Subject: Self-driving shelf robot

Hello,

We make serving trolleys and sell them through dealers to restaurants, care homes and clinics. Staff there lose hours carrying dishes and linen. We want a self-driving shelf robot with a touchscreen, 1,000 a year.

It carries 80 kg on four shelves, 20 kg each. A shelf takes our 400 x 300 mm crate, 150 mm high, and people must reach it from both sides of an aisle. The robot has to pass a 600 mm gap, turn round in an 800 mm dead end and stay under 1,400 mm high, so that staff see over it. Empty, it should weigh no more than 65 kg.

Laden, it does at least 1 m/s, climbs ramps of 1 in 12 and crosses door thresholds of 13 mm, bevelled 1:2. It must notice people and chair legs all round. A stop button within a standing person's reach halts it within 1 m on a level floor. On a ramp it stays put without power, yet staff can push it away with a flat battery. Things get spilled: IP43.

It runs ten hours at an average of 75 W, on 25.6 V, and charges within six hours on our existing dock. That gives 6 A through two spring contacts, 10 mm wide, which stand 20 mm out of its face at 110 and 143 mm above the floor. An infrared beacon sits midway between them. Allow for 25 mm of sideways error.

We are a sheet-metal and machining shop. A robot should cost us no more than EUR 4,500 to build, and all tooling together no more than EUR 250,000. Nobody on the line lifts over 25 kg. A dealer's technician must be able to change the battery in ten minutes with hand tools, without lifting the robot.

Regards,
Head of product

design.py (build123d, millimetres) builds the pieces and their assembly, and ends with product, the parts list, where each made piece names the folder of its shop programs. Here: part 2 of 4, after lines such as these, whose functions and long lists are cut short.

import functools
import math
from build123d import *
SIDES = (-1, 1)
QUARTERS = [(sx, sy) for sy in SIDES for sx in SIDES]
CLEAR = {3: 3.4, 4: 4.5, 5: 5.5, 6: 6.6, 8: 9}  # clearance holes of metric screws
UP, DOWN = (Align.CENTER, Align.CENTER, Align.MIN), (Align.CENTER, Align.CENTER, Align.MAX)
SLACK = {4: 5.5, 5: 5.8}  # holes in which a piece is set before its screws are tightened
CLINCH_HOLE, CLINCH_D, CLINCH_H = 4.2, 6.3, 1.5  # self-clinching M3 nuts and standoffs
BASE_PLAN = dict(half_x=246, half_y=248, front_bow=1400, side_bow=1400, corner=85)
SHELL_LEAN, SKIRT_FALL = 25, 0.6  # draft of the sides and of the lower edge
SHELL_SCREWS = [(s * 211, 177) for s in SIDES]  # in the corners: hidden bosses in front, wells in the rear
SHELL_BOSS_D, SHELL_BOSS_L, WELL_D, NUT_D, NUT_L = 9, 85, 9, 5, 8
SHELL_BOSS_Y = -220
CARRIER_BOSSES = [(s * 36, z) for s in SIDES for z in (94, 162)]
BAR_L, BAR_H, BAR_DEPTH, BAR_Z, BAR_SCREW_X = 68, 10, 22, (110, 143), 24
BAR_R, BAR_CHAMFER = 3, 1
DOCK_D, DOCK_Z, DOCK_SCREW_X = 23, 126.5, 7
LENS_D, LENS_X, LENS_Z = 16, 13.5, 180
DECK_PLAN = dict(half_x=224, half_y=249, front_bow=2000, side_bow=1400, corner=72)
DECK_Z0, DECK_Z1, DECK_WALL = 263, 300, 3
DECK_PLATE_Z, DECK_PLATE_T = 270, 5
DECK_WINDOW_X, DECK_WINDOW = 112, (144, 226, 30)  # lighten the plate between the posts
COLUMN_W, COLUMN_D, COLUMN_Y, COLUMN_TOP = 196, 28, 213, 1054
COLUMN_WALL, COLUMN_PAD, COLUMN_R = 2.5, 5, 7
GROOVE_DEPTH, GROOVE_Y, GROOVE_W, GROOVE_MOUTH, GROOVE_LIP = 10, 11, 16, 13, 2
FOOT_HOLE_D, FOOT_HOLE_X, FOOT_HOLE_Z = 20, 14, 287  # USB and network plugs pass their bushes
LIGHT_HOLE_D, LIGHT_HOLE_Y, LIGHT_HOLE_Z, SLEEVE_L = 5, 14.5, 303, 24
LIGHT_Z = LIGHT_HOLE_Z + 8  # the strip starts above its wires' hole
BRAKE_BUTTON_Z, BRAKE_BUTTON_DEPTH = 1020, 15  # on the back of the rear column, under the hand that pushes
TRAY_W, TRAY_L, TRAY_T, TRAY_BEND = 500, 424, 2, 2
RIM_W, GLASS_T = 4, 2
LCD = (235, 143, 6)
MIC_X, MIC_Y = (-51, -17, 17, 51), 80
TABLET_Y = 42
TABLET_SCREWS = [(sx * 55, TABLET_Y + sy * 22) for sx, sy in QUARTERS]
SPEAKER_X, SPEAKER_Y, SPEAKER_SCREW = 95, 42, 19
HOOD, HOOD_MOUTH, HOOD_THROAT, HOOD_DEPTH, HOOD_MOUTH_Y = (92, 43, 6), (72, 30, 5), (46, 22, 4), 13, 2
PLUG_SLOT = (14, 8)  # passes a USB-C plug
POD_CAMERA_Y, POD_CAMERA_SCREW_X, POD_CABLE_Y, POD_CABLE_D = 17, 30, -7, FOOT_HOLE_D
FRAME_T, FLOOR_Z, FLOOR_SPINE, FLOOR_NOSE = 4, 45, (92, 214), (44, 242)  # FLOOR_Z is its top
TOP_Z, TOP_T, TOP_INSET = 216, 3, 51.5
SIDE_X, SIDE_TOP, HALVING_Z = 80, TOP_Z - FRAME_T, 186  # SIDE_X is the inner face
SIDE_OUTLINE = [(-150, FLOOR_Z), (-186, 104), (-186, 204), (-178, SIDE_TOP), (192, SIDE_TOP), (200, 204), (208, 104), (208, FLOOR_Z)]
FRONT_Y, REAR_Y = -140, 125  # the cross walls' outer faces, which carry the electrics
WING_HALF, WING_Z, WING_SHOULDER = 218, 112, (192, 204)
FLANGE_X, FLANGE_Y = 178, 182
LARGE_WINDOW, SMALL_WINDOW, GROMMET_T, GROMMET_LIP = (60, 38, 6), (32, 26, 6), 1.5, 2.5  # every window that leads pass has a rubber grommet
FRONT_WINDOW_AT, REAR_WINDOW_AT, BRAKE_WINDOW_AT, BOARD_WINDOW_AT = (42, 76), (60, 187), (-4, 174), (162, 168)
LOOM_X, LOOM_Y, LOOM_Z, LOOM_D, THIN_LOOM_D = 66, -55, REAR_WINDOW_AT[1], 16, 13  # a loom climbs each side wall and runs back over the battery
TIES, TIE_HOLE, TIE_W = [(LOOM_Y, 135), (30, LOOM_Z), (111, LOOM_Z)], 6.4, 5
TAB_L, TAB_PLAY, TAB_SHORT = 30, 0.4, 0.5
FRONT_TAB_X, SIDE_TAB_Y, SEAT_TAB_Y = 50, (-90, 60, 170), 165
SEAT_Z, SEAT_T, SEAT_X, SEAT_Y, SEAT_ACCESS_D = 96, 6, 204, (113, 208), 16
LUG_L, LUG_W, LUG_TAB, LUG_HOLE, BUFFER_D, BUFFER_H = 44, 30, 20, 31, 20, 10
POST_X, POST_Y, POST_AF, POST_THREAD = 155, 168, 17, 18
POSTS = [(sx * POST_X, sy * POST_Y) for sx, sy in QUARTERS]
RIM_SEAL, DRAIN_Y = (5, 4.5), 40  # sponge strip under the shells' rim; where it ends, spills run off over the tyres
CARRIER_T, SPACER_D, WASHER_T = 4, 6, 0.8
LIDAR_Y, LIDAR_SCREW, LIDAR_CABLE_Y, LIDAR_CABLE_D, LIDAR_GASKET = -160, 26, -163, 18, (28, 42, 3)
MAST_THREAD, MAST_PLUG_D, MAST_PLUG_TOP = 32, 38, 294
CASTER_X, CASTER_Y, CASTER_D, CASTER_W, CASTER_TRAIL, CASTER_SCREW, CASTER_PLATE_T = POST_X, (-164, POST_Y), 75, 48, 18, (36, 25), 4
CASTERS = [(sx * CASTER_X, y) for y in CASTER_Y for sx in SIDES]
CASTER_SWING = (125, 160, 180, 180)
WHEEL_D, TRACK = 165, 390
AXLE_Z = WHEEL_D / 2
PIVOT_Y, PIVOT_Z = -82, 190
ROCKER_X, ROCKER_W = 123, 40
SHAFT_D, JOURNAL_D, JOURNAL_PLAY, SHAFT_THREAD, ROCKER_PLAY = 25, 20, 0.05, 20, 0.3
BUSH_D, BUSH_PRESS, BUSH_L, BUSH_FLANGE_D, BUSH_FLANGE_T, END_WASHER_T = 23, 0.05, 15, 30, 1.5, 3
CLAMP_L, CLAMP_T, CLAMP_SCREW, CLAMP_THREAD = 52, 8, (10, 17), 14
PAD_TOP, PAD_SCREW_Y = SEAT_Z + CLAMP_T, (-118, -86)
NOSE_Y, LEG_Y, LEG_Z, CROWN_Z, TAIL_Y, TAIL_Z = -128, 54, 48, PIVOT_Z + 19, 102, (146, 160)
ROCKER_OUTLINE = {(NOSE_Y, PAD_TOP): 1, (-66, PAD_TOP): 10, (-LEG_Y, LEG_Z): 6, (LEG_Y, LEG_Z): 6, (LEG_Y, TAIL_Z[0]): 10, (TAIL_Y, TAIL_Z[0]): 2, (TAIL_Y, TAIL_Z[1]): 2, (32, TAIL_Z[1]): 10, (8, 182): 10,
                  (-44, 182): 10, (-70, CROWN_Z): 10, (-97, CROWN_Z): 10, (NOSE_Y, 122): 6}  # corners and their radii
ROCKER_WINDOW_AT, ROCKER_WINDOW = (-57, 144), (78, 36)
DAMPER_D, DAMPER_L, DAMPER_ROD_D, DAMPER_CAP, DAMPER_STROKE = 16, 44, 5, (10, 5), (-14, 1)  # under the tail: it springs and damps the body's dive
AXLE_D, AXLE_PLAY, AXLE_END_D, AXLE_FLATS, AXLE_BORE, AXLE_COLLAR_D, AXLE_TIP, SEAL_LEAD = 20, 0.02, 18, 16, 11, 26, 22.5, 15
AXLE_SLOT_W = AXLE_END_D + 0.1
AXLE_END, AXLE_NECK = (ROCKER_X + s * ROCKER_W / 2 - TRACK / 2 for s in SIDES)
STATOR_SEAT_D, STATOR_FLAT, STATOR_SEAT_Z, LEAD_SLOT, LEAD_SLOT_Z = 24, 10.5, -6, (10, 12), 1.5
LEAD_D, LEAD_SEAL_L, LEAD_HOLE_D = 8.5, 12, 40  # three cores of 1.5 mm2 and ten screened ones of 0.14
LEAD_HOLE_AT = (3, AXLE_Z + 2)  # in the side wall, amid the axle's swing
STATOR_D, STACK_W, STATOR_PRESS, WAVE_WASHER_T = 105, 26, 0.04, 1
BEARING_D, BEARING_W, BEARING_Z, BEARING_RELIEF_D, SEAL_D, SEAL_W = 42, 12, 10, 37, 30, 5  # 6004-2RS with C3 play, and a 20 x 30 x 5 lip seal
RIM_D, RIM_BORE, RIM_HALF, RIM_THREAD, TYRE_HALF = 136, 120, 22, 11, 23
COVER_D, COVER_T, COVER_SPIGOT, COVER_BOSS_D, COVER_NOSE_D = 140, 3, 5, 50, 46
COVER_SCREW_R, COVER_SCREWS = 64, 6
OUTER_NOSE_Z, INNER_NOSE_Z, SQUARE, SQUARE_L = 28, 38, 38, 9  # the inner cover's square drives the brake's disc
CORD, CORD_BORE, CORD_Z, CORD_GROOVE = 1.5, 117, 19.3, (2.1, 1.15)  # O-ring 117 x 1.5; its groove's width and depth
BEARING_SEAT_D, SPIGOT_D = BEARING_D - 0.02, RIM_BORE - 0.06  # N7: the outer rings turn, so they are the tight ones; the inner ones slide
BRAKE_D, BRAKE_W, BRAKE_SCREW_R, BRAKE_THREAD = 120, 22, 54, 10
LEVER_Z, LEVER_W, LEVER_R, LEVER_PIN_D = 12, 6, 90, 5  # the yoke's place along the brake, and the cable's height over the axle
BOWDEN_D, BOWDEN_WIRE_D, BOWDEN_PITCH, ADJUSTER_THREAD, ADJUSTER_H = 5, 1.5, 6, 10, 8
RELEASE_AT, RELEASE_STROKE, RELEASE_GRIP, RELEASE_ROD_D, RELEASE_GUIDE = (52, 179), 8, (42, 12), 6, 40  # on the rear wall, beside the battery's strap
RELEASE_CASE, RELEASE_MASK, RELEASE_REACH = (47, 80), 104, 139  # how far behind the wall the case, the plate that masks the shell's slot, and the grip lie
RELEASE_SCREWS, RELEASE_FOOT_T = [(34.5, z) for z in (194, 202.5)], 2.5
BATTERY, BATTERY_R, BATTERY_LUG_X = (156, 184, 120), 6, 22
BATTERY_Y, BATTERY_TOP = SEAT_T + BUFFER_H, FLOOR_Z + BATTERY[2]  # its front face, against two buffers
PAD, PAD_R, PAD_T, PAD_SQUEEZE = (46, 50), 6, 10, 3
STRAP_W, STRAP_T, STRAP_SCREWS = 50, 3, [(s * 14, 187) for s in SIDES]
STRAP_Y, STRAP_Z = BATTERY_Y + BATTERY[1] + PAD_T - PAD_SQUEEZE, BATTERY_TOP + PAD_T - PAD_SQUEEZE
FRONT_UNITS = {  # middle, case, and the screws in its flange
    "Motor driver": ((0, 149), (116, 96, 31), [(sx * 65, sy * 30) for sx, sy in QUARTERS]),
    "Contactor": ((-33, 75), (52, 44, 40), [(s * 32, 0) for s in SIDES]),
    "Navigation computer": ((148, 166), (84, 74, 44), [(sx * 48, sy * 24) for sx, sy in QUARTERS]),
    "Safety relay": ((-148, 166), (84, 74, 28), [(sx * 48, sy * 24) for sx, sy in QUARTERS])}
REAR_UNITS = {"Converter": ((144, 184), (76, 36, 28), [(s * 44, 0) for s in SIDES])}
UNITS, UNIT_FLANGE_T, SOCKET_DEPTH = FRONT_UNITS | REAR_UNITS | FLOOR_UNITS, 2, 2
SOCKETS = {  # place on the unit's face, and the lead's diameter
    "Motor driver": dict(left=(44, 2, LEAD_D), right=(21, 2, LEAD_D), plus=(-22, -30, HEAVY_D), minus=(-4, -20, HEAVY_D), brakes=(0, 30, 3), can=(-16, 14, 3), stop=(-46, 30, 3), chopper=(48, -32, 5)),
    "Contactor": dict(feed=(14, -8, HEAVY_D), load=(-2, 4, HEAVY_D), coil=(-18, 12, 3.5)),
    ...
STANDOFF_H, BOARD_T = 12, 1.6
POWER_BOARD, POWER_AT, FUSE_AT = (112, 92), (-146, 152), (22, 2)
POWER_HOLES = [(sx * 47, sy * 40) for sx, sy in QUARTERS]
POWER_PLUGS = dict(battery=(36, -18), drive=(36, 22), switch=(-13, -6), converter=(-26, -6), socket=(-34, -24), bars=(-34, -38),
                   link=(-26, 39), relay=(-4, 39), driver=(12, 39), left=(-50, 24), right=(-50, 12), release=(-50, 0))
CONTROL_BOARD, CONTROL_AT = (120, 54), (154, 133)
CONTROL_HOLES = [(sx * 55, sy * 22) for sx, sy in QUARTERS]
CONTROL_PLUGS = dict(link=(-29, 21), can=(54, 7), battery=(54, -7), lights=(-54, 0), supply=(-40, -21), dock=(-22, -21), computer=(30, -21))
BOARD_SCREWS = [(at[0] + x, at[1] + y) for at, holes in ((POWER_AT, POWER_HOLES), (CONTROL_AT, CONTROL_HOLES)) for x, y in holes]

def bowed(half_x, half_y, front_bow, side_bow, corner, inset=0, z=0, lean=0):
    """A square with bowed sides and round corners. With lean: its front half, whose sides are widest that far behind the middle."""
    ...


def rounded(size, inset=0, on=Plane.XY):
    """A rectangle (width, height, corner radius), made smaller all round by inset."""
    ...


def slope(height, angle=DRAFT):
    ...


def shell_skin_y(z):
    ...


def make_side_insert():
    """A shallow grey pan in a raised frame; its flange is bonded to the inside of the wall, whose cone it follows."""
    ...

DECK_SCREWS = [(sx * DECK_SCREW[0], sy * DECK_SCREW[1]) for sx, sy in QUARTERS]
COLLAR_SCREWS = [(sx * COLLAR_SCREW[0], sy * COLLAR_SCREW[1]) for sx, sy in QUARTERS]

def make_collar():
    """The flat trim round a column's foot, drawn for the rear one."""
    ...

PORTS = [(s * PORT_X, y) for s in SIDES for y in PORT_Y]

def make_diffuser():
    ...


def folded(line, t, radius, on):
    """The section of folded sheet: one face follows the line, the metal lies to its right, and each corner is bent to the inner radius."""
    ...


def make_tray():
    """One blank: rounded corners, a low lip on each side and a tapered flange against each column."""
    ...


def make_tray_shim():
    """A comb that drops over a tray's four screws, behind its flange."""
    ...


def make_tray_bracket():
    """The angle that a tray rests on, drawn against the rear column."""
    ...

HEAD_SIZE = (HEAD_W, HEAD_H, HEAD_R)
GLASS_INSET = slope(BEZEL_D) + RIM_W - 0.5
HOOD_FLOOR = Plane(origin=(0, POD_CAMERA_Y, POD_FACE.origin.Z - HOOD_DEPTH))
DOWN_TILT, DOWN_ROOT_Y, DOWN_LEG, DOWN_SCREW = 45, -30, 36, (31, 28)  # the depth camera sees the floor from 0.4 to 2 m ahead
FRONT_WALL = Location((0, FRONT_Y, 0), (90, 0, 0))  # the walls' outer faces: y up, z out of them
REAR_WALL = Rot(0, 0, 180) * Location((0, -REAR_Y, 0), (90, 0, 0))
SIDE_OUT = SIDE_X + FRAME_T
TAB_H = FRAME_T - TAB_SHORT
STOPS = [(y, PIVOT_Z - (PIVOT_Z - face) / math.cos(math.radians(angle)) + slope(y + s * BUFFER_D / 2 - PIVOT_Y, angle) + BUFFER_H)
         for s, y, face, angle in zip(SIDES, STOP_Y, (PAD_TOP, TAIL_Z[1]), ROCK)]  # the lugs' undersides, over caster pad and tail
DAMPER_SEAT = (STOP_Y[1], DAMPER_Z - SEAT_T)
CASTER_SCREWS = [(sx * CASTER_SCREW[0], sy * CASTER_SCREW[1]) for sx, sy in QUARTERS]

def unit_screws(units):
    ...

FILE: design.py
def make_side_wall():
    """Carries the pivot shaft, the stop lugs, a caster seat and a loom; its ends prop the cross walls' flanges."""
    with BuildPart() as wall:
        with BuildSketch(Plane.YZ) as plate:
            Polygon(*SIDE_OUTLINE[::-1], align=None)
            fillet(plate.vertices().filter_by_position(Axis.Y, FLOOR_Z + 1, SIDE_TOP - 1), 6)
            with Locations(*[(y, FLOOR_Z) for y in SIDE_TAB_Y]):
                Rectangle(TAB_L, 2 * TAB_H)
            for s, y in zip(SIDES, (FRONT_Y, REAR_Y)):
                with Locations((y - s * FRAME_T / 2, HALVING_Z)):
                    Rectangle(FRAME_T + TAB_PLAY, TOP_Z, align=(Align.CENTER, Align.MIN), mode=Mode.SUBTRACT)
                with Locations((y, SIDE_TOP)):  # clears the inside of the flange's bend
                    Rectangle(1.5 * FRAME_T, 1.5 * FRAME_T, rotation=45, mode=Mode.SUBTRACT)
            with Locations(*[(y, z + SEAT_T / 2) for y, z in [*STOPS, DAMPER_SEAT]]):
                Rectangle(LUG_TAB + TAB_PLAY, SEAT_T + TAB_PLAY, mode=Mode.SUBTRACT)
            with Locations((SEAT_TAB_Y, SEAT_Z + SEAT_T / 2)):
                Rectangle(TAB_L + TAB_PLAY, SEAT_T + TAB_PLAY, mode=Mode.SUBTRACT)
            for at, d in (((PIVOT_Y, PIVOT_Z), SHAFT_D + TAB_PLAY), (LEAD_HOLE_AT, LEAD_HOLE_D), *[(at, TIE_HOLE) for at in TIES]):
                with Locations(at):
                    Circle(d / 2, mode=Mode.SUBTRACT)
            for at, size, turn in ((BRAKE_WINDOW_AT, SMALL_WINDOW, 0), (BOARD_WINDOW_AT, LARGE_WINDOW, 90)):
                with Locations(at):
                    RectangleRounded(*size, rotation=turn, mode=Mode.SUBTRACT)
        extrude(amount=FRAME_T)
    return wall.part


def cross_wall(face, side, foot_z):
    """What both cross walls share: two wings, the slots for the side walls, and a flange under the top plate and two posts."""
    inner = face.position.Y - side * FRAME_T
    half = [(WING_HALF, foot_z), (WING_HALF, HALVING_Z), WING_SHOULDER]
    with BuildPart() as wall:
        extrude(folded([(inner, WING_SHOULDER[1]), (inner, TOP_Z), (side * FLANGE_Y, TOP_Z)][::side], FRAME_T, FRAME_T, Plane.YZ), FLANGE_X, both=True)
        fillet(wall.edges().filter_by(Axis.Z).group_by(Axis.Y)[-(side > 0)], 12)
        with BuildSketch(Plane(face)) as web:
            Polygon(*half, *[(-x, z) for x, z in half[::-1]], align=None)
            fillet(web.vertices(), 4)
            with Locations(*[(s * (SIDE_X + FRAME_T / 2), HALVING_Z) for s in SIDES]):
                Rectangle(FRAME_T + TAB_PLAY, HALVING_Z, align=(Align.CENTER, Align.MAX), mode=Mode.SUBTRACT)
        extrude(amount=-FRAME_T)
        with Locations(*[(s * POST_X, side * POST_Y, TOP_Z) for s in SIDES]):
            Hole(CLEAR[8] / 2, FRAME_T)
    return wall.part


def make_front_wall():
    """Its middle stands on the floor; the front casters swing under its wings."""
    with BuildPart() as wall:
        add(cross_wall(FRONT_WALL, -1, WING_Z))
        with BuildSketch(Plane(FRONT_WALL)):
            with Locations((0, FLOOR_Z)):
                Rectangle(2 * SIDE_X - TAB_PLAY, WING_Z - FLOOR_Z, align=(Align.CENTER, Align.MIN))
            with Locations(*[(s * FRONT_TAB_X, FLOOR_Z) for s in SIDES]):
                Rectangle(TAB_L, 2 * TAB_H)
        extrude(amount=-FRAME_T)
        with BuildSketch(Plane(FRONT_WALL)):
            with Locations(FRONT_WINDOW_AT):
                RectangleRounded(*LARGE_WINDOW)
            for spots, d in ((unit_screws(FRONT_UNITS), 4), (SHELL_SCREWS, SLACK[4])):
                with Locations(*spots):
                    Circle(d / 2)
        extrude(amount=-FRAME_T, mode=Mode.SUBTRACT)
        with Locations((0, LIDAR_CABLE_Y, TOP_Z)):
            Hole(LIDAR_CABLE_D / 2, FRAME_T)
    return wall.part


def make_rear_wall():
    """Its wings stand on the caster seats; the battery slides out under its middle."""
    with BuildPart() as wall:
        add(cross_wall(REAR_WALL, 1, SEAT_Z + SEAT_T))
        with BuildSketch(Plane(REAR_WALL)):
            Rectangle(2 * SIDE_X + FRAME_T, BATTERY_TOP + 4, align=(Align.CENTER, Align.MIN))
            with Locations(*[(s * REAR_WINDOW_AT[0], REAR_WINDOW_AT[1]) for s in SIDES]):
                RectangleRounded(*SMALL_WINDOW)
            for spots, d in ((unit_screws(REAR_UNITS) + STRAP_SCREWS + RELEASE_SCREWS + SHELL_SCREWS, 4), (BOARD_SCREWS, CLINCH_HOLE)):
                with Locations(*spots):
                    Circle(d / 2)
        extrude(amount=-FRAME_T, mode=Mode.SUBTRACT)
    return wall.part


def make_caster_seat():
    """Carries a rear caster; a driver reaches the post's screw through its middle. Turned over, it serves the other side."""
    with BuildPart() as seat:
        with BuildSketch(Plane.XY.offset(SEAT_Z)) as plate:
            with Locations((SIDE_OUT, SEAT_Y[0])):
                Rectangle(SEAT_X - SIDE_OUT, SEAT_Y[1] - SEAT_Y[0], align=Align.MIN)
            fillet(plate.vertices().group_by(Axis.X)[-1].sort_by(Axis.Y)[-1], 18)
            fillet(plate.vertices().group_by(Axis.X)[-1].sort_by(Axis.Y)[0], 4)
            with Locations((SIDE_OUT, SEAT_TAB_Y)):
                Rectangle(2 * TAB_H, TAB_L)
            with Locations((CASTER_X, CASTER_Y[1])):
                Circle(SEAT_ACCESS_D / 2, mode=Mode.SUBTRACT)
                with Locations(*CASTER_SCREWS):
                    Circle(3, mode=Mode.SUBTRACT)
        extrude(amount=SEAT_T)
    return seat.part


def make_stop_lug():
    """Holds a rubber buffer over a rocker or in front of the battery, or a damper under a rocker's tail."""
    with BuildPart() as lug:
        with BuildSketch() as plate:
            Rectangle(LUG_L, LUG_W, align=(Align.MIN, Align.CENTER))
            fillet(plate.vertices().group_by(Axis.X)[-1], 8)
            Rectangle(2 * TAB_H, LUG_TAB)
            with Locations((LUG_HOLE, 0)):
                Circle(3, mode=Mode.SUBTRACT)
        extrude(amount=SEAT_T)
    return lug.part


LIDAR_SCREWS = [(sx * LIDAR_SCREW, LIDAR_Y + sy * LIDAR_SCREW) for sx, sy in QUARTERS]


def under_rim(inset, to_y=0):
    """The front half of an outline that follows the shell's rim."""
    with BuildSketch() as outline:
        add(bowed(**BASE_PLAN, inset=inset, lean=SHELL_LEAN))
        split(bisect_by=Plane.XZ.offset(-to_y))
    return outline.sketch


def make_top_plate():
    """The black floor of the lidar slit and the roof of the electrics: what stands on it covers each of its holes."""
    with BuildPart() as top:
        with BuildSketch():
            add(under_rim(TOP_INSET))
            mirror(about=Plane.XZ)
            for spots, d in ((POSTS, CLEAR[8]), (LIDAR_SCREWS, 3), ([(0, LIDAR_CABLE_Y)], LIDAR_CABLE_D), ([(0, 0)], MAST_THREAD + 0.5)):
                with Locations(*spots):
                    Circle(d / 2, mode=Mode.SUBTRACT)
        extrude(amount=TOP_T)
    return top.part


COLUMN_SCREWS = [(x, s * (COLUMN_Y + y)) for s in SIDES for x, y in PORTS]


def make_deck_plate():
    with BuildPart() as deck:
        with BuildSketch():
            add(bowed(**DECK_PLAN, inset=DECK_WALL + 1.5))
            for spots, d in ((POSTS, CLEAR[8]), (COLUMN_SCREWS, SLACK[5]), (DECK_SCREWS + COLLAR_SCREWS, 4), ([(0, 0)], MAST_PLUG_D + 4)):
                with Locations(*spots):
                    Circle(d / 2, mode=Mode.SUBTRACT)
            with Locations(*[(s * DECK_WINDOW_X, 0) for s in SIDES]):
                RectangleRounded(*DECK_WINDOW, mode=Mode.SUBTRACT)
        extrude(amount=DECK_PLATE_T)
    return deck.part


def turned(*profile):
    """A solid of revolution about z from (radius, z) points."""
    with BuildPart() as part:
        with BuildSketch(Plane.XZ):
            Polygon(*profile, align=None)
        revolve(axis=Axis.Z)
    return part.part


POST_L = DECK_PLATE_Z - TOP_Z - TOP_T


def make_deck_post():
    """A hexagon, so that a spanner holds it; its lower screw also clamps the top plate on the frame."""
    with BuildPart() as post:
        with BuildSketch():
            RegularPolygon(POST_AF / 2, 6, major_radius=False)
        extrude(amount=POST_L)
        with Locations((0, 0, 0), (0, 0, POST_L)):
            Cylinder(4, 2 * POST_THREAD, mode=Mode.SUBTRACT)
    return post.part


def make_battery_strap():
    """Stands in a slot of the floor and is screwed to the rear wall; its two pads press the battery down and forward."""
    line = [(STRAP_Y, FLOOR_Z - TAB_H), (STRAP_Y, STRAP_Z), (REAR_Y, STRAP_Z), (REAR_Y, STRAP_SCREWS[0][1] + 10)]
    with BuildPart() as strap:
        extrude(folded(line, STRAP_T, STRAP_T, Plane.YZ), STRAP_W / 2, both=True)
        ends = strap.edges().filter_by(Axis.Y).group_by(Axis.Z)
        fillet(ends[0] + ends[-1], 2)
        with BuildSketch(Plane(REAR_WALL)):
            with Locations(*STRAP_SCREWS):
                Circle(CLEAR[4] / 2)
        extrude(amount=STRAP_T, mode=Mode.SUBTRACT)
    return strap.part


def make_battery_pad():
    with BuildPart() as pad:
        extrude(rounded((*PAD, PAD_R)), PAD_T)
    return pad.part


def bare_board(size, holes):
    with BuildPart() as board:
        with BuildSketch():
            RectangleRounded(*size, 3)
            with Locations(*holes):
                Circle(1.6, mode=Mode.SUBTRACT)
        extrude(amount=BOARD_T)
    return board.part


def make_power_board():
    with BuildPart() as board:
        add(bare_board(POWER_BOARD, POWER_HOLES))
        with Locations((*FUSE_AT, BOARD_T)):  # for the peg of the main fuse's holder
            Hole(1.2)
    return board.part


def make_controller_board():
    return bare_board(CONTROL_BOARD, CONTROL_HOLES)


FRONT = Location((0, SHELL_BOSS_Y, 0), (90, 0, 0))  # the contact carrier's face: x across, y up, z toward the front
BAR_SCREWS = [(s * BAR_SCREW_X, z) for z in BAR_Z for s in SIDES]
SENSOR_SCREWS = [(s * DOCK_SCREW_X, DOCK_Z) for s in SIDES] + [(s * LENS_X, LENS_Z) for s in SIDES]
BAR_THREAD = 10


def make_contact_carrier():
    """Insulates the charging bars, and holds the dock sensor and the front camera."""
    low, high = CARRIER_BOSSES[0][1] - 7, LENS_Z + 9
    with BuildPart() as carrier:
        with BuildSketch():
            with Locations((0, (low + high) / 2)):
                RectangleRounded(88, high - low, 5)
            for spots, d in ((CARRIER_BOSSES, CLEAR[4]), (BAR_SCREWS, SPACER_D + 0.4), (SENSOR_SCREWS, CLEAR[3])):
                with Locations(*spots):
                    Circle(d / 2, mode=Mode.SUBTRACT)
            with Locations((0, LENS_Z)):
                SlotOverall(*PLUG_SLOT, mode=Mode.SUBTRACT)
            with Locations((0, DOCK_Z)):
                SlotOverall(12, 6, rotation=90, mode=Mode.SUBTRACT)
        extrude(amount=-CARRIER_T)
    return carrier.part


def make_charging_bar():
    with BuildPart() as bar:
        extrude(rounded((BAR_L, BAR_H, BAR_R)), BAR_DEPTH)
        chamfer(bar.edges().group_by(Axis.Z)[-1], BAR_CHAMFER)
        with Locations(*[(s * BAR_SCREW_X, 0) for s in SIDES]):
            Cylinder(2, 2 * BAR_THREAD, mode=Mode.SUBTRACT)
    return bar.part


# ---------------------------------------------------------------- rockers and hub motor

CLAMP_SCREWS = [(sx * CLAMP_SCREW[0], sy * CLAMP_SCREW[1]) for sx, sy in QUARTERS]
PAD_SCREWS = [(s * CLAMP_SCREW[0], y) for y in PAD_SCREW_Y for s in SIDES]
BRAKE_SCREWS = [(BRAKE_SCREW_R * math.sin(k * math.tau / 3), BRAKE_SCREW_R * math.cos(k * math.tau / 3)) for k in range(3)]  # along the robot and up, from the axle
SLOT_Z = AXLE_Z + AXLE_FLATS / 2
CAP_Z = AXLE_Z - AXLE_FLATS / 2 - CLAMP_T
STEP_Z = AXLE_Z - AXLE_FLATS / 2 + 0.3  # short of the axle's lower flat, so that the cap squeezes it
SHOULDER_X, SHAFT_END_X = (ROCKER_X + s * (ROCKER_W / 2 + BUSH_FLANGE_T + ROCKER_PLAY / 2) for s in SIDES)


def rocker_outline(on=Plane.XY):
    with BuildSketch(on) as outline:
        Polygon(*ROCKER_OUTLINE, align=None)
        for corner, radius in ROCKER_OUTLINE.items():
            fillet(outline.vertices().sort_by_distance((*corner, 0))[0], radius)
    return outline.sketch


def make_rocker():
    """Alike on both faces, so that it serves either side. The axle bears up into its slot and the caster pad against its nose; the release cable passes over the brake."""
    with BuildPart() as rocker:
        extrude(rocker_outline(Plane.YZ), ROCKER_W / 2, both=True)
        with BuildSketch(Plane.YZ):
            with Locations(ROCKER_WINDOW_AT):
                SlotOverall(*ROCKER_WINDOW)
            with Locations((0, AXLE_Z + LEVER_R)):
                Circle(2.5)
        extrude(amount=ROCKER_W / 2, both=True, mode=Mode.SUBTRACT)
        for z, width in ((STEP_Z, CLAMP_L + 2), (SLOT_Z, AXLE_SLOT_W)):
            with Locations((0, 0, z)):
                Box(ROCKER_W, width, AXLE_Z, align=DOWN, mode=Mode.SUBTRACT)
        for s in SIDES:
            with Locations(Location((s * ROCKER_W / 2, PIVOT_Y, PIVOT_Z), (0, 90 * s, 0))):
                CounterSinkHole(BUSH_D / 2, BUSH_D / 2 + 0.5, ROCKER_W / 2, counter_sink_angle=90)
            with Locations(*[Location((s * ROCKER_W / 2, y, AXLE_Z + z), (0, 90 * s, 0)) for y, z in BRAKE_SCREWS]):
                Hole(2.5, BRAKE_THREAD)
            with Locations(Location((s * ROCKER_W / 2, 0, AXLE_Z + LEVER_R), (0, 90 * s, 0))):
                Hole(3, CLAMP_THREAD)
        with Locations(*[(x, y, z) for spots, z in ((CLAMP_SCREWS, STEP_Z), (PAD_SCREWS, PAD_TOP)) for x, y in spots]):
            Cylinder(3, CLAMP_THREAD, align=UP, mode=Mode.SUBTRACT)
    return rocker.part


def make_axle_cap():
    with BuildPart() as cap:
        with BuildSketch():
            RectangleRounded(ROCKER_W - 2, CLAMP_L, 4)
            with Locations(*CLAMP_SCREWS):
                Circle(CLEAR[6] / 2, mode=Mode.SUBTRACT)
        extrude(amount=CLAMP_T)
    return cap.part


def make_caster_pad():
    """Reaches from a rocker's nose over its caster. Turned over, it serves the other side."""
    inner, outer, end = ROCKER_X - ROCKER_W / 2, CASTER_X + CASTER_SCREW[0] + 10, CASTER_Y[0] - CASTER_SCREW[1] - 10
    tail = PAD_SCREW_Y[1] + 10
    with BuildPart() as pad:
        with BuildSketch(Plane.XY.offset(SEAT_Z)) as plate:
            Polygon((inner, tail), (inner, end), (outer, end), (outer, NOSE_Y), (inner + ROCKER_W, tail), align=None)
            fillet(plate.vertices(), 10)
            with Locations(*[(ROCKER_X + x, y) for x, y in PAD_SCREWS]):
                Circle(CLEAR[6] / 2, mode=Mode.SUBTRACT)
            with Locations((CASTER_X, CASTER_Y[0])), Locations(*CASTER_SCREWS):
                Circle(3, mode=Mode.SUBTRACT)
        extrude(amount=CLAMP_T)
    return pad.part


def make_pivot_shaft():
    """Welded through both side walls; a rocker swings on each end."""
    r = (JOURNAL_D - JOURNAL_PLAY) / 2
    half = [(SHAFT_D / 2, SHOULDER_X - 0.5), (SHAFT_D / 2 - 0.5, SHOULDER_X), (r, SHOULDER_X), (r, SHAFT_END_X - 1), (r - 1, SHAFT_END_X), (0, SHAFT_END_X)]
    with BuildPart() as shaft:
        add(turned(*half, *[(u, -v) for u, v in half[::-1]]))
        with Locations(*[(0, 0, s * SHAFT_END_X) for s in SIDES]):
            Cylinder(4, 2 * SHAFT_THREAD, mode=Mode.SUBTRACT)
    return shaft.part


def ring(bore, d, z0, z1):
    with BuildPart() as part:
        with BuildSketch(Plane.XY.offset(z0)):
            Circle(d / 2)
            Circle(bore / 2, mode=Mode.SUBTRACT)
        extrude(amount=z1 - z0)
    return part.part


AXLE_BORE_END, AXLE_SHOULDER = LEAD_SLOT_Z + LEAD_SLOT[1] / 2, BEARING_Z - WAVE_WASHER_T
AXLE_JOURNAL = AXLE_D - AXLE_PLAY
AXLE_CONE_Z = AXLE_NECK + 1 + (AXLE_JOURNAL - AXLE_END_D) / 2 / slope(1, SEAL_LEAD)


def make_axle():
    """Fixed and hollow. Two flats take the torque to the rocker, a third keys the stator; the lead leaves by the slot. The seal clears the flats and climbs the cone."""
    r, end, collar, seat = AXLE_JOURNAL / 2, AXLE_END_D / 2, AXLE_COLLAR_D / 2, (STATOR_SEAT_D + STATOR_PRESS) / 2
    with BuildPart() as axle:
        add(turned((AXLE_BORE / 2 + 0.5, AXLE_END), (end - 1, AXLE_END), (end, AXLE_END + 1), (end, AXLE_NECK + 1), (r, AXLE_CONE_Z), (r, -BEARING_Z), (collar, -BEARING_Z), (collar, STATOR_SEAT_Z),
                   (seat, STATOR_SEAT_Z), (seat, AXLE_SHOULDER - 0.5), (seat - 0.5, AXLE_SHOULDER), (r, AXLE_SHOULDER), (r, AXLE_TIP - 0.5), (r - 0.5, AXLE_TIP), (0, AXLE_TIP),
                   (0, AXLE_BORE_END), (AXLE_BORE / 2, AXLE_BORE_END), (AXLE_BORE / 2, AXLE_END + 0.5)))
        with Locations(*[(s * (AXLE_FLATS / 2 + 5), 0, AXLE_END) for s in SIDES]):
            Box(10, 30, ROCKER_W, align=UP, mode=Mode.SUBTRACT)
        with Locations((STATOR_FLAT + 5, 0, STATOR_SEAT_Z)):
            Box(10, 30, 30, align=UP, mode=Mode.SUBTRACT)
        with BuildSketch(Plane.YZ):
            with Locations((0, LEAD_SLOT_Z)):
                SlotOverall(LEAD_SLOT[1], LEAD_SLOT[0], rotation=90)
        extrude(amount=-STATOR_SEAT_D, mode=Mode.SUBTRACT)
    return axle.part


COVER_SPOTS = [(COVER_SCREW_R * math.cos(k * math.tau / COVER_SCREWS), COVER_SCREW_R * math.sin(k * math.tau / COVER_SCREWS)) for k in range(COVER_SCREWS)]
CORD_ROOT_D = RIM_BORE - 2 * CORD_GROOVE[1]


def make_rim():
    with BuildPart() as rim:
        add(ring(RIM_BORE, RIM_D, -RIM_HALF, RIM_HALF))
        chamfer(rim.edges().filter_by(GeomType.CIRCLE), 1)
        with Locations(*[(x, y, s * RIM_HALF) for x, y in COVER_SPOTS for s in SIDES]):
            Cylinder(2, 2 * RIM_THREAD, mode=Mode.SUBTRACT)
    return rim.part


def hub_cover(nose_z):
    """Centred in the rim by its spigot and sealed by an O-ring; a bearing is pressed into its boss, a seal or a cap into its nose."""
    web, face, boss, spigot, nose = RIM_HALF - COVER_SPIGOT, RIM_HALF + COVER_T, COVER_BOSS_D / 2, SPIGOT_D / 2, COVER_NOSE_D / 2
    seat, relief, seal, floor = BEARING_SEAT_D / 2, BEARING_RELIEF_D / 2, SEAL_D / 2, BEARING_Z + BEARING_W
    with BuildPart() as cover:
        add(turned((seat + 0.5, BEARING_Z), (boss - 0.5, BEARING_Z), (boss, BEARING_Z + 0.5), (boss, web), (spigot - 0.5, web), (spigot, web + 0.5), (spigot, RIM_HALF), (COVER_D / 2, RIM_HALF),
                   (COVER_D / 2, face), (nose + 2, face), (nose, face + 2), (nose, nose_z - 0.5), (nose - 0.5, nose_z), (seal + 0.5, nose_z), (seal, nose_z - 0.5),
                   (seal, floor + 1), (relief, floor + 1), (relief, floor), (seat, floor), (seat, BEARING_Z + 0.5)))
        add(ring(CORD_ROOT_D, RIM_BORE, CORD_Z - CORD_GROOVE[0] / 2, CORD_Z + CORD_GROOVE[0] / 2), mode=Mode.SUBTRACT)
        with Locations(*[(x, y, face) for x, y in COVER_SPOTS]):
            Hole(CLEAR[4] / 2)
    return cover.part


def make_outer_cover():
    return hub_cover(OUTER_NOSE_Z)


def make_inner_cover():
    with BuildPart() as cover:
        add(hub_cover(INNER_NOSE_Z))
        with BuildSketch(Plane.XY.offset(INNER_NOSE_Z)):
            Circle(COVER_NOSE_D)
            Rectangle(SQUARE, SQUARE, mode=Mode.SUBTRACT)
        extrude(amount=-SQUARE_L, mode=Mode.SUBTRACT)
    return cover.part

# ---------------------------------------------------------------- bought parts

@functools.cache
def screw(kind, d, length):
    """A standard screw: the face of its head on z = 0, its shank down."""
    head_d, head_h = {"cap": (1.5 * d + 1, d), "button": ({3: 5.7, 4: 7.6, 5: 9.5, 6: 10.5, 8: 14}[round(d)], 0.55 * d), "tapping": (6.6, 2.9)}[kind]
    crown = {"cap": [(head_d / 2, 0.9 * head_h), (0.45 * head_d, head_h)], "button": [(head_d / 2, 0.15 * head_h), (0.45 * head_d, 0.4 * head_h), (0.22 * head_d, head_h)],
             "tapping": [(head_d / 2, 0.58 * head_h), (0.34 * head_d, head_h)]}[kind]
    tip = [(0.1 * d, -length), (d / 2, 0.8 * d - length)] if kind == "tapping" else [(0.39 * d, -length), (d / 2, 0.11 * d - length)]
    with BuildPart() as part:
        add(turned((0, -length), *tip, (d / 2, 0), (head_d / 2, 0), *crown, (0, head_h)))
        with BuildSketch(Plane.XY.offset(head_h)):
            RegularPolygon(0.42 * d if kind == "cap" else 0.33 * d, 6)
        extrude(amount=-0.55 * head_h, mode=Mode.SUBTRACT)
    return part.part


def make_stator():
    """27 wound teeth on a web; its D-shaped bore has a notch for the leads."""
    with BuildPart() as stator:
        add(ring(74, STATOR_D, -STACK_W / 2, STACK_W / 2))
        with PolarLocations(STATOR_D / 2, 27):
            Box(5, 2, STACK_W, mode=Mode.SUBTRACT)
        add([ring(78, 99, -16, 16), ring(34, 76, -2, 3)])
        with BuildSketch(Plane.XY.offset(STATOR_SEAT_Z)):
            Circle(18)
            with Locations((STATOR_FLAT, 0)):
                bore = Rectangle(30, 30, align=(Align.MAX, Align.CENTER), mode=Mode.PRIVATE)
            add(bore & Circle(STATOR_SEAT_D / 2, mode=Mode.PRIVATE), mode=Mode.SUBTRACT)
        extrude(amount=AXLE_SHOULDER - STATOR_SEAT_Z - 0.5)
        with Locations((-20, 0, LEAD_SLOT_Z)):
            Box(20, LEAD_SLOT[0], 10, mode=Mode.SUBTRACT)
    return stator.part


def make_magnet_ring():
    """A steel ring with 30 magnets."""
    with BuildPart() as rotor:
        add(ring(STATOR_D + 1, RIM_BORE - 8, -STACK_W / 2, STACK_W / 2))
        with PolarLocations(STATOR_D / 2, 30):
            Box(8, 1, STACK_W, mode=Mode.SUBTRACT)
        add(ring(RIM_BORE - 8.2, RIM_BORE - 0.06, 0.2 + COVER_SPIGOT - RIM_HALF, RIM_HALF - COVER_SPIGOT - 0.2))
    return rotor.part


def make_tyre():
    r, bead = WHEEL_D / 2, COVER_D / 2 + 0.5
    with BuildPart() as tyre:
        with BuildSketch(Plane.XZ) as section:
            half = [(RIM_D / 2 + 0.03, RIM_HALF - 0.1), (bead, RIM_HALF - 0.1), (bead, TYRE_HALF), (r, TYRE_HALF)]
            Polygon(*half, *[(u, -v) for u, v in half[::-1]], align=None)
            fillet(section.vertices().group_by(Axis.X)[-1], 7)
            with Locations((r, -7), (r, 7)):
                Rectangle(4, 2.5, mode=Mode.SUBTRACT)
        revolve(axis=Axis.Z)
    return tyre.part


def make_encoder_head():
    with BuildPart() as head:
        with Locations((30.5, 0, -2)):
            Box(9, 16, 9, align=DOWN)
    return head.part


BRAKE_SPOTS = [(-z, y) for y, z in BRAKE_SCREWS]
DISC_Z, DISC_T = 15, 4.2


LEVER_AXIS = Location((0, 0, LEVER_Z), (90, 0, 0))


def make_brake_body():
    """Coil, springs and armature, and the pressure plate on three pillars; its back on z = 0."""
    with BuildPart() as brake:
        add([ring(COVER_NOSE_D + 2, BRAKE_D, 0, DISC_Z - 0.2), ring(COVER_NOSE_D + 6, BRAKE_D, DISC_Z + DISC_T + 0.2, BRAKE_W)])
        with Locations(*BRAKE_SPOTS):
            Cylinder(4.5, BRAKE_W, align=UP)
            Cylinder(CLEAR[5] / 2, BRAKE_W, align=UP, mode=Mode.SUBTRACT)
        with Locations(LEVER_AXIS), Locations(*[(0, 0, s * BRAKE_D / 2) for s in SIDES]):
            Cylinder(LEVER_PIN_D / 2 + 0.05, 14, mode=Mode.SUBTRACT)
    return brake.part


def make_brake_lever():
    """The brake's release yoke, on two pins in its rim; the cable's nipple sits behind the eye in its tongue."""
    inside = BRAKE_D / 2 + 1.5
    with BuildPart() as lever:
        with BuildSketch(Plane.XY.offset(LEVER_Z - LEVER_W / 2)):
            Circle(inside + 3)
            with Locations((LEVER_PIN_D, 0)):
                Rectangle(BRAKE_D, 2 * BRAKE_D, align=(Align.MIN, Align.CENTER), mode=Mode.SUBTRACT)
            with Locations((-LEVER_R / 2, 0)):
                SlotCenterToCenter(LEVER_R, 12)
            Circle(inside, mode=Mode.SUBTRACT)
            with Locations((-LEVER_R, 0)):
                Circle(BOWDEN_WIRE_D, mode=Mode.SUBTRACT)
        extrude(amount=LEVER_W)
        with Locations(LEVER_AXIS), Locations(*[(0, 0, s * (inside - 2.5)) for s in SIDES]):
            Cylinder(LEVER_PIN_D / 2, 9)
    return lever.part


def make_cable_adjuster():
    """A hollow M6 screw whose head takes the end of the sheath; the head's underside on z = 0."""
    return turned((1.3, -ADJUSTER_THREAD), (3, -ADJUSTER_THREAD), (3, 0), (4.5, 0), (4.5, ADJUSTER_H), (BOWDEN_D / 2 + 0.1, ADJUSTER_H), (BOWDEN_D / 2 + 0.1, 2), (1.3, 2))


def make_release_body():
    """Foot, case and guide tube of the pull handle, drawn on the rear wall. The case holds the cables' equaliser, the twist lock and a switch."""
    (x, y), edge, (near, far) = RELEASE_AT, STRAP_W / 2 + 1, RELEASE_CASE
    with BuildPart() as body:
        with BuildSketch(Plane.XY.offset(near)):
            with Locations((edge, y)):
                RectangleRounded(x - edge + 12, RELEASE_GRIP[1], 2, align=(Align.MIN, Align.CENTER))
        extrude(amount=far - near)
        with Locations((edge, y - 4, 0)):
            Box(14, 32, RELEASE_FOOT_T, align=Align.MIN)
            Box(RELEASE_FOOT_T, 24, near + 10, align=Align.MIN)
        with Locations(*RELEASE_SCREWS):
            Cylinder(CLEAR[4] / 2, RELEASE_FOOT_T, align=UP, mode=Mode.SUBTRACT)
        with Locations((x, y, RELEASE_MASK)):
            Cylinder(5, RELEASE_MASK - far, align=DOWN)
            Box(RELEASE_GRIP[0] + 9, RELEASE_GRIP[1] + 8, 2, align=DOWN)
            Cylinder(RELEASE_ROD_D / 2 + 0.05, RELEASE_GUIDE, align=DOWN, mode=Mode.SUBTRACT)
    return body.part


def make_release_handle():
    with BuildPart() as handle:
        with BuildSketch(Plane.XY.offset(RELEASE_REACH)):
            SlotOverall(*RELEASE_GRIP)
        extrude(amount=-10)
        fillet(handle.edges().filter_by(Plane.XY), 3)
        with Locations((0, 0, RELEASE_MASK - RELEASE_GUIDE)):
            Cylinder(RELEASE_ROD_D / 2, RELEASE_REACH - RELEASE_MASK + RELEASE_GUIDE - 5, align=UP)
    return handle.part


def make_brake_disc():
    with BuildPart() as disc:
        with BuildSketch(Plane.XY.offset(DISC_Z)):
            Circle(BRAKE_SCREW_R - 6)
            RectangleRounded(SQUARE + 0.2, SQUARE + 0.2, 5, mode=Mode.SUBTRACT)
        extrude(amount=DISC_T)
    return disc.part


def make_cord():
    with BuildPart() as cord:
        Torus((CORD_BORE + CORD) / 2, CORD / 2)
    return cord.part


def make_caster_plate():
    """Its top on z = 0."""
    with BuildPart() as plate:
        with BuildSketch():
            RectangleRounded(2 * CASTER_SCREW[0] + 18, 2 * CASTER_SCREW[1] + 18, 9)
            with GridLocations(2 * CASTER_SCREW[0], 2 * CASTER_SCREW[1], 2, 2):
                Circle(CLEAR[6] / 2, mode=Mode.SUBTRACT)
        extrude(amount=-CASTER_PLATE_T)
        Cylinder(27, 11, align=DOWN)
        Cylinder(9, 11, align=DOWN, mode=Mode.SUBTRACT)
    return plate.part


def make_caster_fork():
    """The swivelling body, with a hood over the twin wheels; it trails toward +y."""
    top = SEAT_Z - 11
    with BuildPart() as fork:
        with BuildSketch(Plane.YZ):
            with Locations((CASTER_TRAIL, CASTER_D / 2)):
                Circle(CASTER_D / 2 + 4)
                Circle(CASTER_D / 2 + 1.5, mode=Mode.SUBTRACT)
            with Locations((CASTER_TRAIL + 12, 0)):
                Rectangle(60, 200, align=(Align.MIN, Align.CENTER), mode=Mode.SUBTRACT)
            Rectangle(200, CASTER_D + 10, mode=Mode.SUBTRACT)
        extrude(amount=CASTER_W / 2 - 2, both=True)
        with BuildSketch(Plane.YZ):
            with Locations((CASTER_TRAIL, CASTER_D / 2)):
                Circle(CASTER_D / 2 - 6)
            Polygon((-14, top - 5), (-8, CASTER_D / 2), (CASTER_TRAIL + 12, CASTER_D / 2), (CASTER_TRAIL + 12, CASTER_D), (14, top - 5), align=None)
            with Locations((CASTER_TRAIL, CASTER_D / 2)):
                Circle(5.05, mode=Mode.SUBTRACT)
        extrude(amount=5, both=True)
        with Locations((0, 0, top)):
            Cylinder(24, top - CASTER_D - 2, align=DOWN)
            Cylinder(8.95, 5, align=UP)
    return fork.part


def make_caster_wheel():
    r, w = CASTER_D / 2, CASTER_W / 2
    half = [(5, 5.2), (r - 2, 5.2), (r, 8), (r, w - 4), (r - 3, w - 1), (r - 7, w - 1), (r - 7, w - 3), (r - 8, w - 3), (r - 9, w - 0.5), (0, w)]
    return turned(*half, *[(u, -v) for u, v in half[::-1]])


def make_battery():
    """Its front face on y = 0; a handle spans a pocket in its back."""
    with BuildPart() as battery:
        Box(*BATTERY, align=(Align.CENTER, Align.MIN, Align.MIN))
        fillet(battery.edges().filter_by(Axis.Y), BATTERY_R)
        with BuildSketch(Plane.XZ.offset(-BATTERY[1])):
            with Locations((0, BATTERY[2] - 32)):
                RectangleRounded(92, 48, 8)
        extrude(amount=28, mode=Mode.SUBTRACT)
        with Locations(Location((0, BATTERY[1] - 6, BATTERY[2] - 32), (0, 90, 0))):
            Cylinder(5, 96)
    return battery.part


def flanged_case(name):
    """A boxed unit on a mounting flange, with a keyed socket sunk in its face for each lead."""
    _, case, screws = UNITS[name]
    with BuildPart() as unit:
        with BuildSketch():
            RectangleRounded(2 * screws[-1][0] + 12, case[1], 3)
            with Locations(*screws):
                Circle(CLEAR[4] / 2, mode=Mode.SUBTRACT)
        extrude(amount=UNIT_FLANGE_T)
        extrude(rounded((*case[:2], 3)), case[2])
        with BuildSketch(Plane.XY.offset(case[2])):
            for x, y, d in SOCKETS[name].values():
                with Locations((x, y)):
                    Trapezoid(d + 7, d + 2, 75)
        extrude(amount=-SOCKET_DEPTH, mode=Mode.SUBTRACT)
    return unit.part


def make_lidar():
    with BuildPart() as lidar:
        with BuildSketch():
            RectangleRounded(2 * LIDAR_SCREW + 10, 2 * LIDAR_SCREW + 10, 5)
            with GridLocations(2 * LIDAR_SCREW, 2 * LIDAR_SCREW, 2, 2):
                Circle(CLEAR[3] / 2, mode=Mode.SUBTRACT)
        extrude(amount=CARRIER_T)
        add(turned((0, 0), (30, 0), (30, 18), (28, 20), (26.5, 39), (24, 41), (0, 41)))
        add(ring(LIDAR_GASKET[0] - 1, LIDAR_GASKET[1] + 1, 0, LIDAR_GASKET[2] - 1), mode=Mode.SUBTRACT)
    return lidar.part


def make_rim_seal():
    with BuildPart() as strip:
        extrude(under_rim(TOP_INSET, -DRAIN_Y) - under_rim(TOP_INSET + RIM_SEAL[0]), RIM_SEAL[1], dir=(0, 0, 1))
    return strip.part


def make_mast_socket():
    """Its flange, with a gasket under it, on z = 0; a key runs up its spigot."""
    r = MAST_THREAD / 2
    with BuildPart() as socket:
        add(turned((0, -14), (r, -14), (r, 0), (r + 6, 0), (r + 6, 4), (r - 1, 4), (r - 1, 21), (r - 2, 22), (0, 22)))
        with Locations((0, r - 1, 4)):
            Box(3, 3, 16, align=UP)
    return socket.part


def make_mast_plug():
    """Pushed on from above through the deck plate; the deck cover keeps it there."""
    r, top = MAST_THREAD / 2, MAST_PLUG_TOP - TOP_Z - TOP_T
    with BuildPart() as plug:
        add(turned((0, 22), (r - 1, 22), (r - 1, 4), (MAST_PLUG_D / 2, 4), (MAST_PLUG_D / 2, top - 1), (MAST_PLUG_D / 2 - 1, top), (0, top)))
        with Locations((0, r - 1, 4)):
            Box(3.3, 3.3, 17, align=UP, mode=Mode.SUBTRACT)
    return plug.part


def cable_bush(grip, hole=FOOT_HOLE_D):
    """Its flange lies on z = 0; its barrel is 0.4 larger than the hole."""
    r = hole / 2
    return turned((r - 1.2, -1.5), (r + 1.5, -1.5), (r + 1.5, 0), (r + 0.2, 0), (r + 0.2, grip + 0.3), (r - 1.2, grip + 0.3))


def make_clinch_nut():
    return turned((1.5, -0.9), (CLINCH_HOLE / 2, -0.9), (CLINCH_HOLE / 2, 0), (CLINCH_D / 2, 0), (CLINCH_D / 2, CLINCH_H), (1.5, CLINCH_H))


def make_pivot_bush():
    """Its flange lies on z = 0; it is sold oversize for a reamed hole."""
    r, back = JOURNAL_D / 2, (BUSH_D + BUSH_PRESS) / 2
    return turned((r, -BUSH_L), (back, -BUSH_L), (back, 0), (BUSH_FLANGE_D / 2, 0), (BUSH_FLANGE_D / 2, BUSH_FLANGE_T), (r, BUSH_FLANGE_T))


def make_buffer():
    return turned((0, -SEAT_T), (3, -SEAT_T), (3, 0), (BUFFER_D / 2, 0), (BUFFER_D / 2, BUFFER_H), (0, BUFFER_H))


def make_damper_body():
    """Its foot on z = 0, with an M6 stud under it."""
    r, rod = DAMPER_D / 2, DAMPER_ROD_D / 2 + 0.05
    return turned((0, -SEAT_T), (3, -SEAT_T), (3, 0), (r, 0), (r, DAMPER_L - 1), (r - 1, DAMPER_L), (rod, DAMPER_L), (rod, 12), (0, 12))


def make_damper_plunger():
    """A rod with a plastic cap, whose top is on z = 0."""
    r, h, rod = DAMPER_CAP[0] / 2, DAMPER_CAP[1], DAMPER_ROD_D / 2
    return turned((0, -36), (rod, -36), (rod, -h), (r, -h), (r, -1.5), (r - 3, 0), (0, 0))


def window_grommet(size):
    """Its flange lies on z = 0; its barrel is 0.4 larger than the window, and a bead closes behind the wall."""
    with BuildPart() as grommet:
        extrude(rounded(size, -GROMMET_LIP), -GROMMET_T)
        extrude(rounded(size, -0.2), FRAME_T)
        extrude(rounded(size, -0.7, Plane.XY.offset(FRAME_T)), GROMMET_T)
        extrude(rounded(size, GROMMET_T), 2 * FRAME_T, both=True, mode=Mode.SUBTRACT)
    return grommet.part


def cable_tie(d):
    """Closed round a loom that runs along y; its saddle stands on z = 0 and its slit arrowhead catches behind the wall."""
    rise, r = SIDE_X - LOOM_X, TIE_HOLE / 2
    with BuildPart() as tie:
        add(turned((0, 0), (0, -FRAME_T - 4), (r - 1, -FRAME_T - 4), (r + 0.4, -FRAME_T - 0.6), (r + 0.4, -FRAME_T - 0.2), (r - 0.2, -FRAME_T - 0.2), (r - 0.2, 0)))
        Box(3.6, 2 * TIE_HOLE, 2 * FRAME_T + 1, align=DOWN, mode=Mode.SUBTRACT)
        Box(10, 8, 2, align=UP)
        with BuildSketch(Plane.XZ):
            Rectangle(6, rise, align=(Align.CENTER, Align.MIN))
            with Locations((0, rise)):
                Circle(d / 2 + 1.2)
                Circle(d / 2, mode=Mode.SUBTRACT)
        extrude(amount=TIE_W / 2, both=True)
    return tie.part


def make_ring_terminal():
    """An M4 ring with its crimp barrel toward -x."""
    with BuildPart() as lug:
        with BuildSketch():
            Circle(4.5)
            Rectangle(12, 3, align=(Align.MAX, Align.CENTER))
            Circle(2.15, mode=Mode.SUBTRACT)
        extrude(amount=WASHER_T)
        with Locations(Location((-9, 0, 2), (0, 90, 0))):
            Cylinder(2, 6)
    return lug.part


def make_front_camera():
    """A wide-angle camera and its infrared lamp on one plate."""
    reach = SHELL_BOSS_Y - shell_skin_y(LENS_Z)
    with BuildPart() as camera:
        extrude(rounded((2 * LENS_X + LENS_D + 2, LENS_D + 2, 3)), 6)
        with Locations(*[(s * LENS_X, 0) for s in SIDES]):
            add(turned((0, 0), (LENS_D / 2, 0), (LENS_D / 2, reach + 0.5), (6, reach + 0.5), (4, reach - 1.5), (2, reach - 0.7), (0, reach - 0.5)))
            Cylinder(1.5, 12, mode=Mode.SUBTRACT)
    return camera.part


def make_dock_sensor():
    r = DOCK_D / 2
    with BuildPart() as sensor:
        add(turned((0, 0), (r, 0), (r, BAR_DEPTH - 2), (r - 1.5, BAR_DEPTH - 0.8), (0, BAR_DEPTH - 0.3)))
        with Locations(*[(s * DOCK_SCREW_X, 0) for s in SIDES]):
            Cylinder(1.5, 12, mode=Mode.SUBTRACT)
    return sensor.part


def make_pod_camera():
    """Two lenses that look out through the hood."""
    depth = HOOD_FLOOR.origin.Z - TRAY_T - 0.3
    with BuildPart() as camera:
        with BuildSketch():
            RectangleRounded(2 * POD_CAMERA_SCREW_X + 8, 14, 3)
            with Locations(*[(s * POD_CAMERA_SCREW_X, 0) for s in SIDES]):
                Circle(CLEAR[3] / 2, mode=Mode.SUBTRACT)
        extrude(amount=2.5)
        extrude(rounded((HOOD_THROAT[0] + 4, HOOD_THROAT[1] + 2, 4)), depth)
        with Locations((-9, 2, depth), (1, 2, depth)):
            Hole(2.5, 1)
    return camera.part


def make_depth_camera():
    with BuildPart() as camera:
        with BuildSketch():
            RectangleRounded(2 * DOWN_SCREW[0] + 10, 14, 2)
        extrude(amount=11)
        with Locations(*[(s * DOWN_SCREW[0], 0, 11) for s in SIDES]):
            CounterBoreHole(CLEAR[3] / 2, 3.1, 6)
        with Locations((-18, 0, 11), (0, 0, 11), (18, 0, 11)):
            Hole(3, 0.8)
    return camera.part


def make_touchscreen():
    """Cover glass with four microphone holes, bonded to the panel."""
    with BuildPart() as screen:
        extrude(rounded(HEAD_SIZE, GLASS_INSET + 0.2, Plane.XY.offset(-0.3)), -GLASS_T)
        with Locations((0, 0, -0.3 - GLASS_T)):
            Box(*LCD, align=DOWN)
        with Locations(*[(x, MIC_Y, 0) for x in MIC_X]):
            Hole(1, 5)
    return screen.part


def make_head_computer():
    with BuildPart() as tablet:
        with BuildSketch():
            with Locations((0, TABLET_Y)):
                RectangleRounded(124, 58, 3)
            with Locations(*TABLET_SCREWS):
                Circle(2, mode=Mode.SUBTRACT)
        extrude(amount=BOARD_T)
        with Locations((0, TABLET_Y, BOARD_T)):
            Box(40, 34, 8, align=UP)
        with Locations(*[(x, TABLET_Y - 23, BOARD_T) for x in (-36, -14, 14, 36)]):
            Box(15, 10, 8, align=UP)
    return tablet.part


def make_speaker():
    with BuildPart() as speaker:
        with BuildSketch():
            RectangleRounded(12, 2 * SPEAKER_SCREW + 9, 4)
            with Locations(*[(0, s * SPEAKER_SCREW) for s in SIDES]):
                Circle(2, mode=Mode.SUBTRACT)
        extrude(amount=2)
        extrude(rounded((28, 28, 4), on=Plane.XY.offset(2)), -13)
    return speaker.part


def panel_body(d, flange_d, flange_h, depth):
    """The threaded barrel of a panel switch, its flange on z = 0."""
    return turned((0, -depth), (d / 2 - 1, -depth), (d / 2 - 1, -14), (d / 2, -14), (d / 2, 0), (flange_d / 2, 0), (flange_d / 2, flange_h - 0.6), (flange_d / 2 - 0.6, flange_h),
                  (d / 2 - 2, flange_h), (d / 2 - 2, flange_h - 0.5), (d / 2 - 2.6, flange_h - 0.5), (d / 2 - 2.6, flange_h), (0, flange_h))


def make_stop_knob():
    with BuildPart() as knob:
        with BuildSketch(Plane.XZ):
            with BuildLine():
                Polyline((0, 20), (0, 5), (5, 5), (5, 7.5), (10, 7.5))
                Spline((10, 7.5), (14, 13), (10.5, 18.4), (0, 20), tangents=((1, 0.3), (-1, 0)))
            make_face()
        revolve(axis=Axis.Z)
    return knob.part


def panel_nut(d):
    with BuildPart() as nut:
        with BuildSketch():
            RegularPolygon(d / 2 + 1.5, 6, major_radius=False)
            Circle(d / 2, mode=Mode.SUBTRACT)
        extrude(amount=-3)
    return nut.part


LIGHT_STRIP = (1.6, 10, COLUMN_TOP - LIGHT_Z - 3)


def make_light_strip():
    with BuildPart() as strip:
        Box(0.6, LIGHT_STRIP[1], LIGHT_STRIP[2], align=(Align.MIN, Align.CENTER, Align.MIN))
        with Locations(*[(0.6, 0, 20 + k * 33) for k in range(int(LIGHT_STRIP[2] // 33))]):
            Box(LIGHT_STRIP[0], 5, 5, align=(Align.MIN, Align.CENTER, Align.CENTER))
    return strip.part


def plain_box(*size):
    with BuildPart() as box:
        Box(*size, align=UP)
    return box.part


# ---------------------------------------------------------------- places

TURN = Rot(0, 0, 180)
BOTH = (Location(), TURN)  # as drawn, and turned half round
REAR_COLUMN = Pos(0, COLUMN_Y, 0)
FRONT_COLUMN = TURN * REAR_COLUMN
WHEEL = Location((TRACK / 2, 0, AXLE_Z), (0, 90, 0))
FLIP = Rot(180, 0, 0)
FACES = (FLIP, Location())  # a wheel's inner and outer side
GROOVES = [end * Pos(s * (COLUMN_W / 2 - GROOVE_DEPTH), COLUMN_Y + GROOVE_Y) * Rot(0, 0, 90 - 90 * s) for end in BOTH for s in SIDES]
FORKS = [Pos(x, y) * Rot(0, 0, swing) for (x, y), swing in zip(CASTERS, CASTER_SWING)]
CASTER_WHEELS = [fork * Location((0, CASTER_TRAIL, CASTER_D / 2), (0, 90, 0)) for fork in FORKS]
LIDAR_Z = TOP_Z + TOP_T
HANDS = (1, -1)  # left and right as the robot drives: its left wheel is the one at +x
PIVOTS = [end * Location((0, hand * PIVOT_Y, PIVOT_Z), (0, 90, 0)) for end, hand in zip(BOTH, HANDS)]  # z points outward
LUGS = [end * Pos(SIDE_OUT, hand * y, z) for end, hand in zip(BOTH, HANDS) for y, z in STOPS]
DAMPER_LUGS = [end * Pos(SIDE_OUT, hand * DAMPER_SEAT[0], DAMPER_SEAT[1]) for end, hand in zip(BOTH, HANDS)]
BRAKES = [end * WHEEL * Pos(0, 0, AXLE_NECK) for end in BOTH]
RELEASE = REAR_WALL * Pos(*RELEASE_AT)
BRAKE_BUTTON = Location((0, COLUMN_Y + COLUMN_D, BRAKE_BUTTON_Z), (-90, 0, 0))
BATTERY_LUGS = [Plane((s * BATTERY_LUG_X, 0, FLOOR_Z), x_dir=(0, 0, 1), z_dir=(0, 1, 0)).location for s in SIDES]
BOARDS = {name: (REAR_WALL * Pos(*at, STANDOFF_H - FRAME_T), plugs) for name, at, plugs in (("Power board", POWER_AT, POWER_PLUGS), ("Controller board", CONTROL_AT, CONTROL_PLUGS))}


def turned_over(z):
    """A flat piece as drawn, and turned over about its middle level for the other side."""
    return Location(), Pos(0, 0, 2 * z) * Rot(0, 180, 0)


def on_side_wall(hand, at, turn=0):
    """On a side wall's inner face, x along the robot and z into the wall."""
    return Plane((hand * SIDE_X, *at), x_dir=(0, hand, 0), z_dir=(hand, 0, 0)).location * Rot(0, 0, turn)


def unit_place(name):
    return (FRONT_WALL if name in FRONT_UNITS else REAR_WALL if name in REAR_UNITS else Pos(0, 0, FLOOR_Z)) * Pos(*UNITS[name][0])


def heads(spots, z, under=False):
    """Places for screws whose heads bear on the level z, from above or from below."""
    return [Pos(x, y, z) * (FLIP if under else Location()) for x, y in spots]


def point(place, x=0, y=0, z=0):
    return [round(v, 2) for v in (place * Pos(x, y, z)).position]


def way(place, x=0, y=0, z=1):
    return [round(v, 5) for v in (place * Pos(x, y, z)).position - place.position]


def copies(name, first, last=None):
    return [f"{name}-{k}" for k in range(first, (last or first) + 1)]


def put(what, direction=None, travel=0):
    step = {"put": [what] if isinstance(what, str) else what}
    return step | {"from": list(direction), "travel": travel} if direction else step


def cable(d, finish, corners, start="frame", held=0):
    """A lead along straight runs, each corner rounded to a little over three diameters; its first points, held in number, lie on the body start."""
    points = [Vector(p) for p in corners]
    runs = [(b - a).normalized() for a, b in zip(points, points[1:])]
    through = [(points[0], runs[0])]
    for corner, before, after in zip(points[1:], runs, runs[1:]):
        reach = 3.3 * d * math.tan(math.radians(before.get_angle(after)) / 2)
        through += [(corner - before * reach, before), (corner + after * reach, after)]
    through.append((points[-1], runs[-1]))
    through = [a for a, b in zip(through, through[1:]) if (b[0] - a[0]).length > 1] + through[-1:]
    return {"d": d, "finish": finish + " rubber", "through": [[start if k < held else "frame", [round(v, 1) for v in p], [round(v, 3) for v in t]] for k, (p, t) in enumerate(through)]}


def pair(d, corners):
    """A red and a black wire side by side."""
    return [cable(d, colour, [Vector(p) + Vector(1, 1, 1) * 0.38 * s * d for p in corners]) for s, colour in zip(SIDES, ("black", "red"))]


if __name__ == "__main__":
    side_wall, seat, stop_lug, buffer, post = make_side_wall(), make_caster_seat(), make_stop_lug(), make_buffer(), make_deck_post()
    rocker, bush, axle_cap, caster_pad, brake, disc = make_rocker(), make_pivot_bush(), make_axle_cap(), make_caster_pad(), make_brake_body(), make_brake_disc()
    axle, rim, stator, magnets, tyre, encoder = make_axle(), make_rim(), make_stator(), make_magnet_ring(), make_tyre(), make_encoder_head()
    inner_cover, outer_cover, cord, rim_seal = make_inner_cover(), make_outer_cover(), make_cord(), make_rim_seal()
    caster_plate, caster_fork, caster_wheel = make_caster_plate(), make_caster_fork(), make_caster_wheel()
    tray, ledge, shim, diffuser, light, collar = make_tray(), make_tray_bracket(), make_tray_shim(), make_diffuser(), make_light_strip(), make_collar()
    insert, bar, speaker, pad, lug = make_side_insert(), make_charging_bar(), make_speaker(), make_battery_pad(), make_ring_terminal()
    foot_bush, sleeve, spacer, washer = cable_bush(COLUMN_WALL), ring(4, LIGHT_HOLE_D + 0.3, 0, SLEEVE_L), ring(4.3, SPACER_D, 0, CARRIER_T), ring(4.3, 9, 0, WASHER_T)
    standoff, shell_nut, end_washer, membrane = ring(3, CLINCH_HOLE, 0, STANDOFF_H), ring(4, NUT_D, -NUT_L, 0), ring(8.4, BUSH_FLANGE_D, 0, END_WASHER_T), plain_box(28, 28, 0.3)
    inner_ring, outer_ring, wave_washer = ring(AXLE_D, 27, 0, BEARING_W), ring(27.4, BEARING_D, 0, BEARING_W), ring(AXLE_D + 0.2, AXLE_COLLAR_D, 0, WAVE_WASHER_T)
